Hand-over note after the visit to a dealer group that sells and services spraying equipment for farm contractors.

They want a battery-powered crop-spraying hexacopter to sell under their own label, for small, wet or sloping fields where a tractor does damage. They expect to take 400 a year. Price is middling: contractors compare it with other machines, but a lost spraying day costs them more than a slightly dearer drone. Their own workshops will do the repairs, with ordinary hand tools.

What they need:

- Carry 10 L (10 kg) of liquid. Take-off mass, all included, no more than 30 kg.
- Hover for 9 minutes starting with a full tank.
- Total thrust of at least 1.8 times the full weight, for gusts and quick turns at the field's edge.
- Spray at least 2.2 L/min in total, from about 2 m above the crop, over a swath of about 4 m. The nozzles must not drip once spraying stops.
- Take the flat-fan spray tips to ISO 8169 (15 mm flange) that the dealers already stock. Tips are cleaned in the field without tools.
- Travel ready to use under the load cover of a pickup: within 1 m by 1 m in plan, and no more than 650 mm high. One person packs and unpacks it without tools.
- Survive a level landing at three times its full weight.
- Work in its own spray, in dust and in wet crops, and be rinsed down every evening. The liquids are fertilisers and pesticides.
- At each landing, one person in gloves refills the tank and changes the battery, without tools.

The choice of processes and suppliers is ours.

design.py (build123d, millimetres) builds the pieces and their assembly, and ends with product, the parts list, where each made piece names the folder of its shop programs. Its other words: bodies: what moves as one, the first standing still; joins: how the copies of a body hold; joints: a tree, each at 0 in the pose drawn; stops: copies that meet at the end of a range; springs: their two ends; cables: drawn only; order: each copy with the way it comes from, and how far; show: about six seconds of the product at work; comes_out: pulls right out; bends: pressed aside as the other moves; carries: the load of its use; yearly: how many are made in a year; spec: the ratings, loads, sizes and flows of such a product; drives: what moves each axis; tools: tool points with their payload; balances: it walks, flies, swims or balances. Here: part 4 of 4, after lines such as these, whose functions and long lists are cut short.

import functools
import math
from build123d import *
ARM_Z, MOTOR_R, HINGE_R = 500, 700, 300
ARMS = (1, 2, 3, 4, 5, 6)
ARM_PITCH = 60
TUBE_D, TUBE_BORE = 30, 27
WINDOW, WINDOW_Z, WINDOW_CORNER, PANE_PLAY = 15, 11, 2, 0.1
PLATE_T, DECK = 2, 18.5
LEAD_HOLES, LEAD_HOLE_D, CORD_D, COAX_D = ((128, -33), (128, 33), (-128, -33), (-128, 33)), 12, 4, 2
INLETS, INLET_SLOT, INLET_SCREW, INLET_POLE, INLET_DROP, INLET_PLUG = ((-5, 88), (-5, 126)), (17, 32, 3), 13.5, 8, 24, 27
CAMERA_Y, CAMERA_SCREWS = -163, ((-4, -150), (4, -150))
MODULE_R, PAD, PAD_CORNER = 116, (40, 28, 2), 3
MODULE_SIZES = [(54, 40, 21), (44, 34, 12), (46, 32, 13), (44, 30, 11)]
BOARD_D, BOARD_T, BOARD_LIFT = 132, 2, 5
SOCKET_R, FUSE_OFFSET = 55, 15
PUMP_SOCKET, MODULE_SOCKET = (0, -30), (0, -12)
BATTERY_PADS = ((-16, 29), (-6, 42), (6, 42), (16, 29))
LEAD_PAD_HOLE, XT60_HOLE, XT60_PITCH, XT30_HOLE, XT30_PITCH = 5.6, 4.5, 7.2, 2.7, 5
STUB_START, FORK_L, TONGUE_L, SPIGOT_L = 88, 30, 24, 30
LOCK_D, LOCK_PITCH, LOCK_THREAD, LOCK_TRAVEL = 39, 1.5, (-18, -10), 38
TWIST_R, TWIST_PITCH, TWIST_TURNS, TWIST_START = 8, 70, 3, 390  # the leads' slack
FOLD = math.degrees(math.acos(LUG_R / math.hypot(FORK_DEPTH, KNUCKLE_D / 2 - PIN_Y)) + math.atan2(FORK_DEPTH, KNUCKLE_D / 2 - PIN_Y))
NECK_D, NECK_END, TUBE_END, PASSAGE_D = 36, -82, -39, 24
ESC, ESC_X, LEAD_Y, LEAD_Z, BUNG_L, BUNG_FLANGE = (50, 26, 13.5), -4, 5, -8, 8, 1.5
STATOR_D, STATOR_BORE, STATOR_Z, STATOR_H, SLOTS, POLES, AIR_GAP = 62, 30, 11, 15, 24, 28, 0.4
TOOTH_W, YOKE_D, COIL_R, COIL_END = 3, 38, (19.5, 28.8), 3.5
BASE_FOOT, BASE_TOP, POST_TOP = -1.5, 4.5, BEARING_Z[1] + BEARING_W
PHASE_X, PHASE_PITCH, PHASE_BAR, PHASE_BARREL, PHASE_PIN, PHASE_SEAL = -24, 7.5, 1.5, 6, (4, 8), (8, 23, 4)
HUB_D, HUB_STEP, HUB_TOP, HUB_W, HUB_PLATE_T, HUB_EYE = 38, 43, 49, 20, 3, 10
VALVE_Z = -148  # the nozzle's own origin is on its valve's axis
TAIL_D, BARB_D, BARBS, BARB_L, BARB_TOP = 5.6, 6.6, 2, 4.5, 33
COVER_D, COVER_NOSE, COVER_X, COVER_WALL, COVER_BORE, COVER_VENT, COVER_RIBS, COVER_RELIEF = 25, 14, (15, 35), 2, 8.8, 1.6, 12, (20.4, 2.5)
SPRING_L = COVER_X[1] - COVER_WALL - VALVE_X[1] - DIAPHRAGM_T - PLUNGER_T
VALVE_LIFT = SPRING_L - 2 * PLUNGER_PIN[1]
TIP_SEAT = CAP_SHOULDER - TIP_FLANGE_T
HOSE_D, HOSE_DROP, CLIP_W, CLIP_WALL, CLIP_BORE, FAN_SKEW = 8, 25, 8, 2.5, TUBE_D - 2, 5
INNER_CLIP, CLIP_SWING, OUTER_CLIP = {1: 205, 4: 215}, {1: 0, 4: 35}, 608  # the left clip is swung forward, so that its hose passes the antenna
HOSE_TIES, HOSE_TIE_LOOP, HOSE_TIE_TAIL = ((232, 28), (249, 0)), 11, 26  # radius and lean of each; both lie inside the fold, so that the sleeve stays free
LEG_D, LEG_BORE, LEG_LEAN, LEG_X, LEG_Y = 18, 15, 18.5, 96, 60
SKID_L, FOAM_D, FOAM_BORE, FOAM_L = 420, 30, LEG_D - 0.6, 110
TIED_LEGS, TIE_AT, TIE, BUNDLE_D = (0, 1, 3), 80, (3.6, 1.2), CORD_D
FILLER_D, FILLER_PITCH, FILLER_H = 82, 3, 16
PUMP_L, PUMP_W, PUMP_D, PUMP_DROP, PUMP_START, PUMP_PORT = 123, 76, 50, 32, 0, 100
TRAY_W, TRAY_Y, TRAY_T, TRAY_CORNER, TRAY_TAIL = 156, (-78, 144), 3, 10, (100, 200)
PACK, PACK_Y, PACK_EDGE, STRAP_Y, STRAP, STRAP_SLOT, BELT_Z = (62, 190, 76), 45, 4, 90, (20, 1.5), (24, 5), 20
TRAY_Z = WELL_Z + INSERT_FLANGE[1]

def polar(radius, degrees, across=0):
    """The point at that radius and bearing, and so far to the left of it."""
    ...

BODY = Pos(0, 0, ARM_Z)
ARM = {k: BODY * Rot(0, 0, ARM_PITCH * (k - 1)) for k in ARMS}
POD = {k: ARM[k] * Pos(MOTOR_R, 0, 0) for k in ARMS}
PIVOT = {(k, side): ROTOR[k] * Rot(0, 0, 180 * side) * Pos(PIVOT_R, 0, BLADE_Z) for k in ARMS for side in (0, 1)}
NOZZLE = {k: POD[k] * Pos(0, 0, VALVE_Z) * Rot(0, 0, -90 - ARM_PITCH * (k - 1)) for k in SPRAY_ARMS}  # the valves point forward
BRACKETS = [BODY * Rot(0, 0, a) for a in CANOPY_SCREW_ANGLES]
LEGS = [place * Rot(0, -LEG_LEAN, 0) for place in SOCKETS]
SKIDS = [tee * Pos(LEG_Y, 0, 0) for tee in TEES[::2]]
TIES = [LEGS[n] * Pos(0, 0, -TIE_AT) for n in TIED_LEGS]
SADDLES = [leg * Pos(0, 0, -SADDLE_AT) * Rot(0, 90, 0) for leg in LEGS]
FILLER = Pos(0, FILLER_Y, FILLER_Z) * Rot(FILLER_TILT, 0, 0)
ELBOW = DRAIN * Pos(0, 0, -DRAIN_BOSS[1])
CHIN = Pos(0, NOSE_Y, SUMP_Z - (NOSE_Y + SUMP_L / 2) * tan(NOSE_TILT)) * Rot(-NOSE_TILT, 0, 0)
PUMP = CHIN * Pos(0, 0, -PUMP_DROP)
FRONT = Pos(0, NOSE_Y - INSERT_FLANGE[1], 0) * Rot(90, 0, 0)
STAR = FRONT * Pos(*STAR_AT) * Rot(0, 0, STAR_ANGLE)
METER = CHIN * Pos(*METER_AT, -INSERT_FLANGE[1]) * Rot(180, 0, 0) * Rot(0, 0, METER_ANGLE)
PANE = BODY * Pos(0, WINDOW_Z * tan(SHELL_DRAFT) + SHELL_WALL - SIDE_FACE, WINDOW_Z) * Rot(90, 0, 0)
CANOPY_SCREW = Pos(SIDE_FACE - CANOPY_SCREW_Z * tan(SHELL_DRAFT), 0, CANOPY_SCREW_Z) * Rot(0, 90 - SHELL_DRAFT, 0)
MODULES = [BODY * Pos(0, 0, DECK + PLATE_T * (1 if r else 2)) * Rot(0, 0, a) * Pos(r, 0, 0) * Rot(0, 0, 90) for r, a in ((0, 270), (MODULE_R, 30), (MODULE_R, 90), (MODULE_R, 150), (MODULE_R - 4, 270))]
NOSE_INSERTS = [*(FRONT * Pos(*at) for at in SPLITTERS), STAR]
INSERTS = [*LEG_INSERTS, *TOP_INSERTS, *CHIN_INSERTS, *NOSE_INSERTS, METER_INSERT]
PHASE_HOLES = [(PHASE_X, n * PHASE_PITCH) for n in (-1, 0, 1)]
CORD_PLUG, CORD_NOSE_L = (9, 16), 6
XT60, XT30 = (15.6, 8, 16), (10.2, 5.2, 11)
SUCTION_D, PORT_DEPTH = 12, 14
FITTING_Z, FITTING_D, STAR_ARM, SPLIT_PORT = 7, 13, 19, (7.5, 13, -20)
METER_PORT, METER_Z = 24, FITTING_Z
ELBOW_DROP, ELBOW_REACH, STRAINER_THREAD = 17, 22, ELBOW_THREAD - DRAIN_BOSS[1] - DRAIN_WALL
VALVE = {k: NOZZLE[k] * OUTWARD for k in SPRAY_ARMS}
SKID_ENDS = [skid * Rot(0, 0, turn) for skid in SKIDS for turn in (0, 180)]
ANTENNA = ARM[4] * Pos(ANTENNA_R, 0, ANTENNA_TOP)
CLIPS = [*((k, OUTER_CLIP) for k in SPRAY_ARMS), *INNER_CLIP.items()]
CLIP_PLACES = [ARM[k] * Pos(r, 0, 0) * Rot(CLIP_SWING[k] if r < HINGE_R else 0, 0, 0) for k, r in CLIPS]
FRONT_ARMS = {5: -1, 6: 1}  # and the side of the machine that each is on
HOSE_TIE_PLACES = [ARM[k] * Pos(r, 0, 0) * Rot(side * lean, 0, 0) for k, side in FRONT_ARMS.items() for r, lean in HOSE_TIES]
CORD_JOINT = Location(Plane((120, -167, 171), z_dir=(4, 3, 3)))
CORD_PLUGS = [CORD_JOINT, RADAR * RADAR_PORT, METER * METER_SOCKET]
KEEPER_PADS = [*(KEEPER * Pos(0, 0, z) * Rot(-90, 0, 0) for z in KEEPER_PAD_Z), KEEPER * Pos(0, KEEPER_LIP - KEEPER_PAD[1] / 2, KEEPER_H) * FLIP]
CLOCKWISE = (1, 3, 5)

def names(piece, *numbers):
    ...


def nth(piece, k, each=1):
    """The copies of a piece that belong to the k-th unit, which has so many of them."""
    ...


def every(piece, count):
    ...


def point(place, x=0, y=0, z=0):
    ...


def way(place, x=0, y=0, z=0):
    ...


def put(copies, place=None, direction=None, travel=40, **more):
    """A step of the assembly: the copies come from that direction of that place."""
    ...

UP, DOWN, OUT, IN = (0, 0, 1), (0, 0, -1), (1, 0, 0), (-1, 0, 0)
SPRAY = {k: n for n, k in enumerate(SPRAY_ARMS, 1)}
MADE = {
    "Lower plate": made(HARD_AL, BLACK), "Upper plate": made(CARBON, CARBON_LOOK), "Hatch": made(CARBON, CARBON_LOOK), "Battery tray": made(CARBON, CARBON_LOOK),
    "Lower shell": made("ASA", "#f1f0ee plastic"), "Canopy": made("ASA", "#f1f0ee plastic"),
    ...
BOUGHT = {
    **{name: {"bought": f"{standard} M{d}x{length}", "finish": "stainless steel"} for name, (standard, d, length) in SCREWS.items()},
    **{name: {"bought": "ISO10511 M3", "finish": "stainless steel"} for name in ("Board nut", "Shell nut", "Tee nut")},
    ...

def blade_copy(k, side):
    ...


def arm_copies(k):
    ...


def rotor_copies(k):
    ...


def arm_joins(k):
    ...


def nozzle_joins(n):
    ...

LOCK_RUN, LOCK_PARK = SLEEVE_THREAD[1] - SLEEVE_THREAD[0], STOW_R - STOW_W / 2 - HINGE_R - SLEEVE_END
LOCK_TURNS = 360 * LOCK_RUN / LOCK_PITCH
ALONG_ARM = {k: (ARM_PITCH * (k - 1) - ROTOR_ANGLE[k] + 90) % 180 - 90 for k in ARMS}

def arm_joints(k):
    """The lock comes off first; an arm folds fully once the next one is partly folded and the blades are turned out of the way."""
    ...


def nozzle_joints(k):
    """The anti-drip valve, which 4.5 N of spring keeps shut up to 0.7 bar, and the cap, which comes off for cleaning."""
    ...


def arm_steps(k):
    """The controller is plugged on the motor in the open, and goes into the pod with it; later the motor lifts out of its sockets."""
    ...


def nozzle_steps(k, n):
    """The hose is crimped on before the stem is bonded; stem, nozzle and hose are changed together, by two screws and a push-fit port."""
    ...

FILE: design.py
def tank_steps():
    """The fittings are pushed on their hoses first, and then screwed down."""
    front, floor = (0, -1, 0), Location()
    return [
        {"group": "drain", "steps": [put("Outlet cap-1"), put("Outlet elbow-1", floor, DOWN), put("Outlet gasket-1", floor, UP), put("Tank strainer-1", floor, UP)]},
        {"group": "lid", "steps": [put("Filler cap-1"), put("Breather-1", FILLER, UP), put("Filler gasket-1", FILLER, DOWN)]},
        {"group": "pump", "steps": [put(["Pump-1", "Pump rotor-1"])]},
        {"group": "tank", "steps": [
            put("Tank-1"), *(put(f"Tank insert-{n}", place, UP, 16) for n, place in enumerate(INSERTS, 1)), put("Filler neck-1", FILLER, UP), put("Outlet neck-1", floor, DOWN),
            put("@drain", floor, DOWN, 50), put("@lid", FILLER, UP), put("Pump bracket-1", CHIN, DOWN), put(names("Mount screw", 5, 6, 7, 8), CHIN, DOWN, 50), put("@pump", CHIN, DOWN, 60),
            put(names("Cheek screw", 1, 2), floor, IN, 20), put(names("Cheek screw", 3, 4), floor, OUT, 20),
            put(["Splitter-1", "Splitter-2", "Star tee-1"], floor, front), put(every("Fitting screw", 3), floor, front), put("Flow meter-1", CHIN, DOWN, 60), put("Mount screw-9", CHIN, DOWN, 60),
            put("Battery tray-1", floor, UP, 90), put("Pack keeper-1", floor, UP, 90), put("Radar-1", floor, DOWN), put(every("Mount screw", 4) + every("Radar screw", 2), floor, UP, 90),
            put(every("Keeper pad", len(KEEPER_PADS)), floor, (0, 1, 0))]},
    ]


def gear_steps():
    steps = []
    for n, (leg, side) in enumerate(zip(LEGS, (-1, 1) * 2), 1):
        steps += [put(f"Leg-{n}", leg, DOWN), put(f"Leg bolt-{n}", leg, (0, side, 0)), put(f"Leg nut-{n}", leg, (0, -side, 0), 12)]
    steps += [put(f"Tank saddle-{n}", place, DOWN, 20) for n, place in enumerate(SADDLES, 1)] + [put("@tank", BODY, DOWN, 380)]
    for n, place in enumerate(SADDLES, 1):
        steps += [put(f"Saddle strap-{n}", place, UP), put(nth("Tank screw", n, 2), place, UP)]
    for n, place in enumerate(SKIDS, 1):
        steps += [put(names("Tee half", 4 * n - 2, 4 * n), place, DOWN), put(f"Skid-{n}", place, UP), put(names("Tee half", 4 * n - 3, 4 * n - 1), place, UP),
                  put(nth("Tee bolt", n, 6), place, UP), put(nth("Tee nut", n, 6), place, DOWN, 12)]
    for n, place in enumerate(SKID_ENDS, 1):
        steps += [put(f"Skid sleeve-{n}", place, OUT, FOAM_L + 10), put(f"Skid plug-{n}", place, OUT)]
    return steps


AVIONICS = ("Flight controller-1", "Power module-1", "Bus hub-1", "Radio receiver-1", "Satellite receiver-1")
PLUGGED = {"Cord plug-1": "Cord socket-1", "Sensor plug-1": "Radar-1", "Sensor plug-2": "Flow meter-1"}
BLADES = [blade_copy(k, side) for k, side in PIVOT]
ORDER = [
    put("Lower plate-1"), put(every("Clamp saddle", 12), BODY, UP), put(every("Saddle screw", 24), BODY, DOWN), put("Lower shell-1", BODY, DOWN),
    put(every("Shell screw", 6), BODY, DOWN), put(every("Shell nut", 6), BODY, UP), put(every("Rim seal", 6), BODY, UP),
    {"group": "board", "steps": [put("Distribution board-1"), put(every("Drive socket", 6) + every("Small socket", 2), BODY, UP)]},
    put(every("Board spacer", 4), BODY, UP), put("@board", BODY, UP), put(every("Board screw", 4), BODY, DOWN), put(every("Board nut", 4), BODY, UP),
    put(every("Battery socket", 2), BODY, UP, 50), put(every("Inlet screw", 4), BODY, DOWN), put([*every("Grommet", 3), "Coax grommet-1"], BODY, DOWN),
    put(every("Leg socket", 4), BODY, DOWN), put(every("Socket screw", 8), BODY, UP),
    *(step for k in ARMS for step in arm_steps(k)),
    put(every("Clamp cap", 12), BODY, UP), put(every("Drive plug", 6) + every("Small plug", 2), BODY, UP),
    {"group": "deck", "steps": [put("Upper plate-1"), put([*every("Press nut", 4), *every("Canopy bracket", 4), "Camera-1"], BODY, DOWN), put(every("Bracket screw", 8) + every("Camera screw", 2), BODY, UP)]},
    put("@deck", BODY, UP), put(every("Clamp screw", 24), BODY, UP), put("Hatch-1", BODY, UP), put(every("Hatch screw", 4), BODY, UP),
    put(every("Foam pad", 5), BODY, UP), put(list(AVIONICS), BODY, UP),
    *tank_steps(), *gear_steps(), *(step for k, n in SPRAY.items() for step in nozzle_steps(k, n)),
    put("Cord socket-1", CORD_JOINT, DOWN, 12), *(put(plug, place, UP, 12) for plug, place in zip(PLUGGED, CORD_PLUGS)),
    {"group": "antenna", "steps": [put("Antenna holder-1"), put("Antenna nut-1", ARM[4], OUT, 15), put("Antenna-1", BODY, DOWN, 20)]}, put("@antenna", BODY, DOWN),
    put(every("Cable tie", len(TIES)) + every("Hose tie", len(HOSE_TIE_PLACES)), in_place="tied"), {"group": "canopy", "steps": [put("Canopy-1"), put("Camera pane-1", PANE, UP)]},
    put("@canopy", BODY, UP, 80), *(put(f"Canopy screw-{n}", place * CANOPY_SCREW, UP, 20) for n, place in enumerate(BRACKETS, 1)),
    put(every("Hub", 6), BODY, UP), put(every("Hub screw", 24), BODY, UP), put(every("Pivot bush", 12), BODY, UP), put(names("Blade washer", *range(1, 25, 2)), BODY, UP),
    *(step for n, blade in enumerate(BLADES, 1) for step in ({"group": f"blade {n}", "steps": [put(f"Eye bush-{n}"), put(blade, BODY, UP)]}, put(f"@blade {n}", BODY, UP))),
    put(names("Blade washer", *range(2, 25, 2)), BODY, UP), *(put(names("Disc spring", *range(first, 25, 2)), BODY, UP) for first in (1, 2)),
    put(every("Hub plate", 6), BODY, UP), put(every("Blade bolt", 12), BODY, UP),
    *(put(pack, BODY, (0, 1, 0), 280) for pack in every("Battery pack", 2)), put("Battery belt-1", in_place="threaded"), put("Battery strap-1", in_place="threaded"),
    put(every("Battery plug", 2), BODY, DOWN, 20),
]


def cable(d, finish, *legs):
    """A cable through legs of (body, place, points in that place). It leaves a point as its neighbours lie, unless three more numbers give the way."""
    spots = [(body, Vector(point(place, *p[:3])), Vector(way(place, *p[3:])) if p[3:] else None) for body, place, points in legs for p in points]
    runs = [(b[1] - a[1]).normalized() for a, b in zip(spots, spots[1:])]
    ways = [given or (before + after).normalized() for (_, _, given), before, after in zip(spots, runs[:1] + runs, runs + runs[-1:])]
    return {"d": d, "finish": finish, "through": [[body, list(at), [round(v, 4) for v in along]] for (body, at, _), along in zip(spots, ways)]}


RED, DARK, SIGNAL, HOSE = "#b3201c rubber", "black rubber", "#202022 rubber", "#dcded6 plastic"
FLOOR = Location()
PLUG_Z, BAY_Z, CONTROLLER_Z = 8, DECK + PLATE_T + PAD[2] + 6, DECK + 2 * PLATE_T + PAD[2] + 10
BATTERY_LEAD = 7
ARCHES = [[(-8, 73, 4), (-12, 54, 12), (-15, 36, 5)], [(-3, 89, 5), (-3, 69, 15), (-5, 50, 8)], [(-2, 109, 6), (5, 77, 15), (6, 51, 8)], [(1, 123, 9), (15, 79, 14), (16, 41, 11)]]


def arc(centre, start, quarter, degrees):
    """Points of a cable, with their ways, round an arc that starts at centre + start and passes centre + quarter."""
    centre, start, quarter = Vector(centre), Vector(start), Vector(quarter)
    return [(*(centre + start * c + quarter * s), *(quarter * c - start * s)) for c, s in (polar(1, a) for a in range(0, degrees + 1, 45))]


def along_arm(k, y, z, phase, end_y):
    """A lead's way through the stub, the fold, the tube and its bung into the speed controller. Its loose twist gives up 44 mm, of which the fold takes 26."""
    twist = []
    for n in range(4 * TWIST_TURNS + 1):
        turn = phase + 90 * n
        twist.append((TWIST_START + TWIST_PITCH * n / 4, *polar(TWIST_R, turn), TWIST_PITCH, *polar(2 * math.pi * TWIST_R, turn + 90)))
    ends = [(MOTOR_R + x, end_y, LEAD_Z, *OUT) for x in (TUBE_END - BUNG_L - 2, ESC_X - ESC[0] / 2)]
    return [("frame", ARM[k], [(STUB_START + 4, y, z, *OUT), (HINGE_R - 45, y, z, *OUT)]), (f"arm {k}", ARM[k], [(HINGE_R + 45, y, z, *OUT), (HINGE_R + 55, y, z, *OUT), *twist, *ends])]


def arm_cables(k):
    side, turn = 1 if k in (1, 2, 6) else -1, ARM_PITCH * (k - 1)
    start = (25 * side, 9 * math.sin(math.radians(turn)), CONTROLLER_Z, side, 0, 0)
    bend = [] if k in (1, 4) else [(39 * side, 22 * math.copysign(1, start[1]), CONTROLLER_Z)]
    supply = ((RED, -1, 210), (DARK, 1, 330))
    return [*(cable(4, finish, ("frame", ARM[k], [(SOCKET_R + XT60[1] / 2, pole * XT60_PITCH / 2, PLUG_Z, *OUT)]), *along_arm(k, pole * XT60_PITCH / 2, -1.5, phase, pole * LEAD_Y)) for finish, pole, phase in supply),
            cable(2.5, SIGNAL, ("frame", BODY, [start, *bend]), ("frame", ARM[k], [(57, 0, 27), (72, 0, 11)]), *along_arm(k, 0, 2.5, 90, 0)),
            *(cable(3, DARK, (f"arm {k}", POD[k], [(x, y, z, *UP) for z in (BASE_TOP + PHASE_BAR, STATOR_Z - COIL_END)])) for x, y in PHASE_HOLES)]


def battery_cables(n):
    """From a pack's tail in a loop over its back to the plug; and from the socket in an arch to the board."""
    (x, y), side, tail = INLETS[n], 2 * n - 1, PACK_Y + PACK[1] / 2
    plug, level, exit = ARM_Z - DECK - INLET_DROP - INLET_PLUG, TRAY_Z + TRAY_T + PACK[2] + 8, TRAY_Z + TRAY_T + 34
    for pole, finish in ((-1, RED), (1, DARK)):
        (pad, arch), at, reach = list(zip(BATTERY_PADS, ARCHES))[2 * n + (pole + 1) // 2], y + INLET_POLE * pole, 29 - 4 * pole
        lane, turn, loop = x + side * (25 + reach), max(tail + 4, at + reach + 2), (level - exit) / 2
        yield cable(BATTERY_LEAD, finish, ("frame", FLOOR, [(lane, tail, exit, 0, 1, 0), *arc((lane, turn, exit + loop), (0, 0, -loop), (0, loop, 0), 180), *arc((lane - side * reach, at + reach, level), (side * reach, 0, 0), (0, -reach, 0), 90)[:-1],
                                                            *arc((x + side * 25, at, plug), (0, 0, level - plug), (-side * 25, 0, 0), 90)]))
        yield cable(BATTERY_LEAD, finish, ("frame", BODY, [(x, at, 4 - DECK, *UP), *arch, (*pad, BOARD_LIFT + BOARD_T - DECK, *DOWN)]))


def through_grommet(n):
    return [(*LEAD_HOLES[n], z, *UP) for z in (-DECK - 4, -DECK + 1)]


def bay(n, end, y=0):
    """The place of a socket in one end of a module, with X pointing into it."""
    return MODULES[n] * Rot(0, 0, 90 + 90 * end * (-1 if n else 1)) * Pos(2 - MODULE_SIZES[n][0] / 2, y, PAD[2] + MODULE_SIZES[n][2] / 2)


def into(place):
    return ("frame", place, [(-6, 0, 0, *OUT), (0, 0, 0, *OUT)])


def out_of(place):
    return ("frame", place, [(0, 0, 0, *IN), (-6, 0, 0, *IN)])


def tied(n):
    """A cord runs up a leg under its tie."""
    return ("frame", TIES[n], [(0, (LEG_D + BUNDLE_D) / 2, z, *UP) for z in (-4, 4)])


def from_plug(n):
    return ("frame", CORD_PLUGS[n], [(0, 0, CORD_PLUG[1], *UP)])


def outer_hose(k):
    """Through the outer clip, into the stem's slot and down to the nozzle."""
    return (f"arm {k}", POD[k], [(OUTER_CLIP - MOTOR_R - 10, 0, -HOSE_DROP, *OUT), (OUTER_CLIP - MOTOR_R + 8, 0, -HOSE_DROP, *OUT), (-47, 0, -39), (-16, 0, -74), (-2.5, 0, -97), (0, 0, -112, *DOWN), (0, 0, VALVE_Z + BARB_TOP, *DOWN)])


def branch(n, port):
    """A hose leaves one of a splitter's upper ports."""
    return ("frame", NOSE_INSERTS[n], [(port * SPLIT_PORT[0], SPLIT_PORT[1] + dy, FITTING_Z, 0, 1, 0) for dy in (-PORT_DEPTH, 8)])


def side_hose(k, n):
    side, r, eye = 2 * n - 1, INNER_CLIP[k], CLIP_PLACES[CLIPS.index((k, INNER_CLIP[k]))]
    return cable(HOSE_D, HOSE, branch(n, side), ("frame", FLOOR, [(side * 92, -205, 418), (side * 135, -125, 455), (side * (r - 51), -47, 470)]), ("frame", eye, [(x, 0, -HOSE_DROP, *OUT) for x in (-5, 10)]),
                 (f"arm {k}", ARM[k], [(400, 0, -36), (490, 0, -48)]), outer_hose(k))


def front_hose(k, n):
    """It is carried over the stub, just inside the fold, under two ties."""
    side, ties = FRONT_ARMS[k], HOSE_TIE_PLACES[2 * n:2 * n + 2]
    return cable(HOSE_D, HOSE, branch(n, -side), ("frame", ARM[k], [(214, -side * 48, -44), (211, -side * 30, -1)]), *(("frame", tie, [(0, 0, (TUBE_D + HOSE_TIE_LOOP) / 2, 7, 4 * side, 0)]) for tie in ties), ("frame", ARM[k], [(281, side * 28, 8)]),
                 (f"arm {k}", ARM[k], [(350, side * 24, -30), (440, 0, -33)]), outer_hose(k))


def star_port(degrees, inward):
    x, y = polar(1, degrees)
    points = [(x * r, y * r, FITTING_Z, *((-x, -y) if inward else (x, y)), 0) for r in (STAR_ARM - PORT_DEPTH, STAR_ARM)]
    return ("frame", STAR, points[::-1] if inward else points)


def splitter_inlet(n):
    return ("frame", NOSE_INSERTS[n], [(0, SPLIT_PORT[2] + dy, FITTING_Z, 0, 1, 0) for dy in (0, PORT_DEPTH)])


# Supply rails
#   44.4 V: two 6S packs (400 A), each through its QS10 plug (180 A continuous, 380 A peak) and 6 AWG leads, in series on the coated distribution board. Pulling either plug cuts all drives.
#     Loaded hover takes 80 A, twice the take-off weight 230 A, and all six drives at their peak 314 A.
#     Each speed controller (80 A): a 63 A fuse, an XT60 socket and two 12 AWG leads (13 A in hover, 52 A peak), a pulse lead from the flight controller, and the three-pole plug of its winding.
#     Pump and its built-in controller: an XT30 socket behind a 5 A fuse (1.4 A), and a pulse lead from the flight controller, in one cord that parts at a sealed plug.
#     Power module: the other XT30 socket, behind a 5 A fuse.
#   5 V, 4 A, from the power module: flight controller, and through it the satellite receiver, radio receiver, camera and flow meter, the last by one cord with a sealed plug.
#   12 V, 1 A, from the power module: bus hub, and through it the radar, by one cord with a sealed plug.
# There is no brake, encoder or stop button: the drives are sensorless, and stop when they are disarmed by radio or lose their pulses.
CABLES = [
    *(lead for k in ARMS for lead in arm_cables(k)), *(lead for n in (0, 1) for lead in battery_cables(n)),
    cable(CORD_D, DARK, ("frame", PUMP, [(PUMP_D / 2 - 2, 16, -10, *OUT)]), ("frame", FLOOR, [(68, -200, 176)]), ("frame", CORD_JOINT, [(0, 0, -CORD_PLUG[1], *UP)])),
    cable(CORD_D, DARK, from_plug(0), ("frame", FLOOR, [(150, -105, 214), (158, -46, 261), (146, -31, 316)]), tied(0),
          ("frame", BODY, [*through_grommet(0), (112, -42, 4), (84, -46, 4), (52, -30, 4), (PUMP_SOCKET[0] + XT30[0] / 2, PUMP_SOCKET[1], 4, *IN)])),
    cable(2, SIGNAL, ("frame", BODY, [(PUMP_SOCKET[0] + XT30[0] / 2, PUMP_SOCKET[1], 7, *OUT), (34, -23, 10), (53, -12, 22)]), into(bay(0, 1, 13) * Pos(0, 0, -4))),
    cable(4, DARK, ("frame", BODY, [(MODULE_SOCKET[0] + XT30[0] / 2, MODULE_SOCKET[1], 4, *OUT), (36, -12, 9), (60, 9, 19), (88, 8, 27), (112, 16, 28)]), into(bay(1, 1))),
    cable(3, SIGNAL, out_of(bay(1, -1, 5)), ("frame", BODY, [(65, 86, 35), (52, 46, 36), (44, 16, 37)]), into(bay(0, 1, -11) * Pos(0, 0, 4))),
    cable(3, SIGNAL, out_of(bay(1, -1, -5)), ("frame", BODY, [(64, 110, BAY_Z)]), into(bay(2, 1, -6))),
    cable(3, SIGNAL, out_of(bay(2, -1, 7)), ("frame", BODY, [(-46, 88, 32), (-46, 40, 38), (-42, 17, 38)]), into(bay(0, -1, 11) * Pos(0, 0, 4))),
    cable(2.5, RED, out_of(bay(3, -1, 4)), ("frame", BODY, [(-103, 13, 35), (-66, 3, 37)]), into(bay(0, -1, 3) * Pos(0, 0, 4))),
    cable(2.5, SIGNAL, out_of(bay(3, -1, 7)), ("frame", BODY, [(-102, 13, 24), (-66, 6, 37)]), into(bay(0, -1, 6) * Pos(0, 0, 4))),
    cable(3, SIGNAL, ("frame", BODY, [(-27, 4 - MODULE_R, BAY_Z, *IN), (-44, -92, 32), (-46, -40, 38), (-42, -17, 38)]), into(bay(0, -1, -11) * Pos(0, 0, 4))),
    cable(2, SIGNAL, ("frame", BODY, [(0, CAMERA_Y + 20, WINDOW_Z, 0, 1, 0), (-4, -100, 12), (-22, -72, 16), (-38, -54, 27), (-80, -22, 32), (-112, 8, 29)]), into(bay(3, -1, -1))),
    cable(COAX_D, SIGNAL, ("frame", ANTENNA, [*arc((-8, 0, 9), (8, 0, 0), (0, 0, 8), 90), (-26, -6, 8), (-54, -26, -2)]), ("frame", BODY, [*through_grommet(3), (-116, 34, 6), (-92, 32, 10), (-76, 12, 15), (-80, 2, 26), (-112, 14, 26)]), into(bay(3, -1, -7))),
    cable(CORD_D, SIGNAL, from_plug(2), ("frame", FLOOR, [(-112, -216, 286), (-101, -209, 346), (-109, -165, 372), (-128, -92, 375)]), tied(2), ("frame", FLOOR, [(-126, -68, 436), (-130, -48, 452)]),
          ("frame", BODY, [*through_grommet(2), (-115, -36, 1), (-88, -32, 3), (-66, -14, 15), (-48, -10, 28)]), into(bay(0, -1, -12) * Pos(0, 0, -4))),
    cable(CORD_D, SIGNAL, from_plug(1), ("frame", FLOOR, [(88, 172, 335), (92, 146, 376), (124, 93, 377)]), tied(1), ("frame", FLOOR, [(126, 68, 436), (130, 48, 452)]),
          ("frame", BODY, [*through_grommet(1), (112, 38, 3), (84, 44, 5), (52, 52, 13), (41, 67, 26), (43, 100, 30)]), into(bay(2, 1, 6))),
    # Hoses: tank, pump, flow meter, three-way fitting, two splitters, four nozzles
    cable(SUCTION_D, HOSE, ("frame", ELBOW, [(ELBOW_REACH - 12, 0, -ELBOW_DROP, *OUT), (ELBOW_REACH + 8, 0, -ELBOW_DROP, *OUT)]), ("frame", FLOOR, [(88, -28, 124), (112, -90, 144), (90, -141, 160)]),
          ("frame", PUMP, [(PUMP_W / 2 - x, PUMP_PORT, -17, *IN) for x in (0, PORT_DEPTH)])),
    cable(HOSE_D, HOSE, ("frame", PUMP, [*((x - PUMP_W / 2, PUMP_PORT, -17, *IN) for x in (PORT_DEPTH, 0)), (-70.5, 94, 3, -4.4, -4.5, 7.8)]),
          ("frame", METER, [(x - METER_PORT, 0, METER_Z, *OUT) for x in (0, PORT_DEPTH)])),
    cable(HOSE_D, HOSE, ("frame", METER, [(METER_PORT - x, 0, METER_Z, *OUT) for x in (PORT_DEPTH, 0)]), ("frame", PUMP, [(-55, -7, 31, 3, -5, 5)]), star_port(180, True)),
    cable(HOSE_D, HOSE, star_port(60, False), splitter_inlet(0)),
    cable(HOSE_D, HOSE, star_port(300, False), ("frame", FRONT, [(41, 289, FITTING_Z)]), splitter_inlet(1)),
    side_hose(4, 0), front_hose(5, 0), front_hose(6, 1), side_hose(1, 1),
]


def sleeves(turn, slide, seconds):
    return {"move": {f"lock {k}.{part}": value for k in ARMS for part, value in (("turn", turn), ("slide", slide))}, "seconds": seconds}


THRUST, SPRAY_BAR = 88, 3.5  # each rotor's newtons at 5800 rpm, together twice the take-off weight; each tip gives 0.64 L/min at that pressure
SPIN = {f"rotor {k}": -1 if k in CLOCKWISE else 1 for k in ARMS}

product = {
    "name": "Agricultural spraying hexacopter, 10 L",
    "yearly": 400,
    "pieces": {**{name: {"folder": name.lower().replace(" ", "_"), **entry} for name, entry in MADE.items()}, **BOUGHT},
    "bodies": {"frame": ["Lower plate-1"], **{f"arm {k}": arm_copies(k) for k in ARMS}, **{f"sleeve {k}": [f"Lock sleeve-{k}"] for k in ARMS}, **{f"rotor {k}": rotor_copies(k) for k in ARMS},
               **{f"blade {k}{'ab'[side]}": [blade_copy(k, side), f"Eye bush-{2 * k - 1 + side}"] for k, side in PIVOT}, **{f"valve {k}": [f"Plunger-{n}", f"Diaphragm-{n}"] for k, n in SPRAY.items()},
               **{f"cap {k}": [f"{piece}-{n}" for piece in ("Nozzle cap", "Spray tip", "Tip gasket", "Tip strainer")] for k, n in SPRAY.items()},
               "pump shaft": ["Pump rotor-1"], "lid": ["Filler cap-1", "Filler gasket-1", "Breather-1"]},
    "joins": [*(join for k in ARMS for join in arm_joins(k)), *(join for n in SPRAY.values() for join in nozzle_joins(n)),
              *([f"Hose clip-{n}", f"{'Arm tube' if r > HINGE_R else 'Stub'}-{k}", "press"] for n, (k, r) in enumerate(CLIPS, 1)),
              *([tie, f"Stub-{k}", "tie"] for n, k in enumerate(FRONT_ARMS, 1) for tie in nth("Hose tie", n, len(HOSE_TIES))),
              *([plug, socket, "press"] for plug, socket in PLUGGED.items()),
              *([socket, "Distribution board-1", "solder"] for socket in every("Drive socket", 6) + every("Small socket", 2)),
              *([f"{kind} plug-{n}", f"{kind} socket-{n}", "press"] for kind, count in (("Drive", 6), ("Small", 2), ("Battery", 2)) for n in range(1, count + 1)),  # held by their sprung contacts
              *([f"Foam pad-{n}", other, "glue"] for n, unit in enumerate(AVIONICS, 1) for other in (unit, "Hatch-1" if n == 1 else "Upper plate-1")),
              *([nut, "Upper plate-1", "press"] for nut in every("Press nut", 4)),
              *([f"Cable tie-{n}", f"Leg-{leg + 1}", "tie"] for n, leg in enumerate(TIED_LEGS, 1)), ["Camera pane-1", "Canopy-1", "glue"],
              *([pad, "Pack keeper-1", "glue"] for pad in every("Keeper pad", len(KEEPER_PADS))),
              *([copy, "Tank-1", "weld"] for copy in ("Filler neck-1", "Outlet neck-1", *every("Tank insert", len(INSERTS)))),  # spin welds
              ["Breather-1", "Filler cap-1", "snap"], ["Filler gasket-1", "Filler cap-1", "press"], ["Antenna holder-1", "Stub-4", "glue"],
              *([f"{piece}-{n}", f"Skid-{(n + 1) // 2}", "press"] for piece in ("Skid sleeve", "Skid plug") for n in range(1, 5)),
              *([strap, pack, "tie"] for strap in ("Battery belt-1", "Battery strap-1") for pack in every("Battery pack", 2))],  # the straps close by hook and loop
    "joints": [*(joint for k in ARMS for joint in arm_joints(k)), *(joint for k in SPRAY for joint in nozzle_joints(k)),
               {"name": "pump", "type": "hinge", "on": "frame", "moves": "pump shaft", "at": point(PUMP), "axis": way(PUMP, y=1)},
               {"name": "filler", "type": "screw", "on": "frame", "moves": "lid", "at": point(FILLER), "axis": way(FILLER, z=1), "pitch": FILLER_PITCH, "range": [0, 2160], "comes_out": True}],
    "stops": [{"joint": f"fold {k}", "at": at, "between": [f"Tongue-{k}", f"Fork-{k}"]} for k in ARMS for at in (0, FOLD)]
    + [{"joint": f"valve {k}", "at": at, "between": [f"{a}-{n}", f"{b}-{n}"]} for k, n in SPRAY.items() for at, a, b in ((0, "Diaphragm", "Nozzle body"), (VALVE_LIFT, "Plunger", "Valve cover"))],
    # A 6215 at 180 rpm/V gives 0.053 N m/A: 1.4 N m at 26 A and 3 N m at 57 A. Loaded hover takes 1.2 N m at 4000 rpm
    "drives": [*({"joint": f"rotor {k}", "by": [f"Stator-{k}", f"Magnets-{k}"], "rated": 1.4, "peak": 3, "speed": 39000} for k in ARMS),
               {"joint": "pump", "by": ["Pump-1", "Pump rotor-1"], "rated": 0.12, "peak": 0.25, "speed": 21000}],
    "tools": [{"on": "Tank-1", "at": [0, -40, 269], "payload_kg": 10}],  # the middle of 10 L
    "balances": True,
    "springs": [{"copy": f"Valve spring-{n}", "from": [f"arm {k}", point(VALVE[k], z=COVER_X[1] - COVER_WALL)], "to": [f"valve {k}", point(VALVE[k], z=COVER_X[1] - COVER_WALL - SPRING_L)]} for k, n in SPRAY.items()],
    "bends": [[f"Diaphragm-{n}", f"Valve cover-{n}"] for n in SPRAY.values()],
    "cables": CABLES,
    "order": ORDER,
    "show": [sleeves(LOCK_TURNS, LOCK_RUN, 0.3), sleeves(LOCK_TURNS, LOCK_TRAVEL, 0.2), {"move": {f"rotor {k}": ALONG_ARM[k] for k in ARMS}, "seconds": 0.3},
             {"move": {f"fold {k}": 110 for k in ARMS}, "seconds": 1}, {"move": {f"fold {k}": 0 for k in ARMS}, "seconds": 1}, sleeves(LOCK_TURNS, LOCK_RUN, 0.2), sleeves(0, 0, 0.3),
             {"move": {**{name: 360 * hand for name, hand in SPIN.items()}}, "seconds": 0.9},
             {"move": {**{name: 2880 * hand for name, hand in SPIN.items()}, "pump": 2160, **{f"valve {k}": VALVE_LIFT for k in SPRAY}}, "seconds": 2.5, "steady": True}],
    "carries": [{"on": ["Tank-1"], "newtons": 100}],
    "spec": {"grams": 16700, "size": [None, None, 570], "volts": 44.4, "watts": 3550, "run_hours": 0.15,
             "loads": [{"on": "Hub-1", "newtons": THRUST, "way": UP, "at": point(POD[1], z=HUB_TOP)}, {"in": "Nozzle body-1", "bar": SPRAY_BAR}],
             "flows": [{"of": "water", "bar": 0.03, "in": point(FILLER, z=-15), "out": point(ELBOW, ELBOW_REACH - 14, 0, -ELBOW_DROP), "bore": 6},
                       {"of": "water", "bar": SPRAY_BAR, "in": point(NOZZLE[1], z=BARB_TOP - 2), "out": point(NOZZLE[1], z=TIP_SEAT - 1), "open": {"valve 1": VALVE_LIFT}, "shut": {"valve 1": 0}, "bore": 1}]},
}
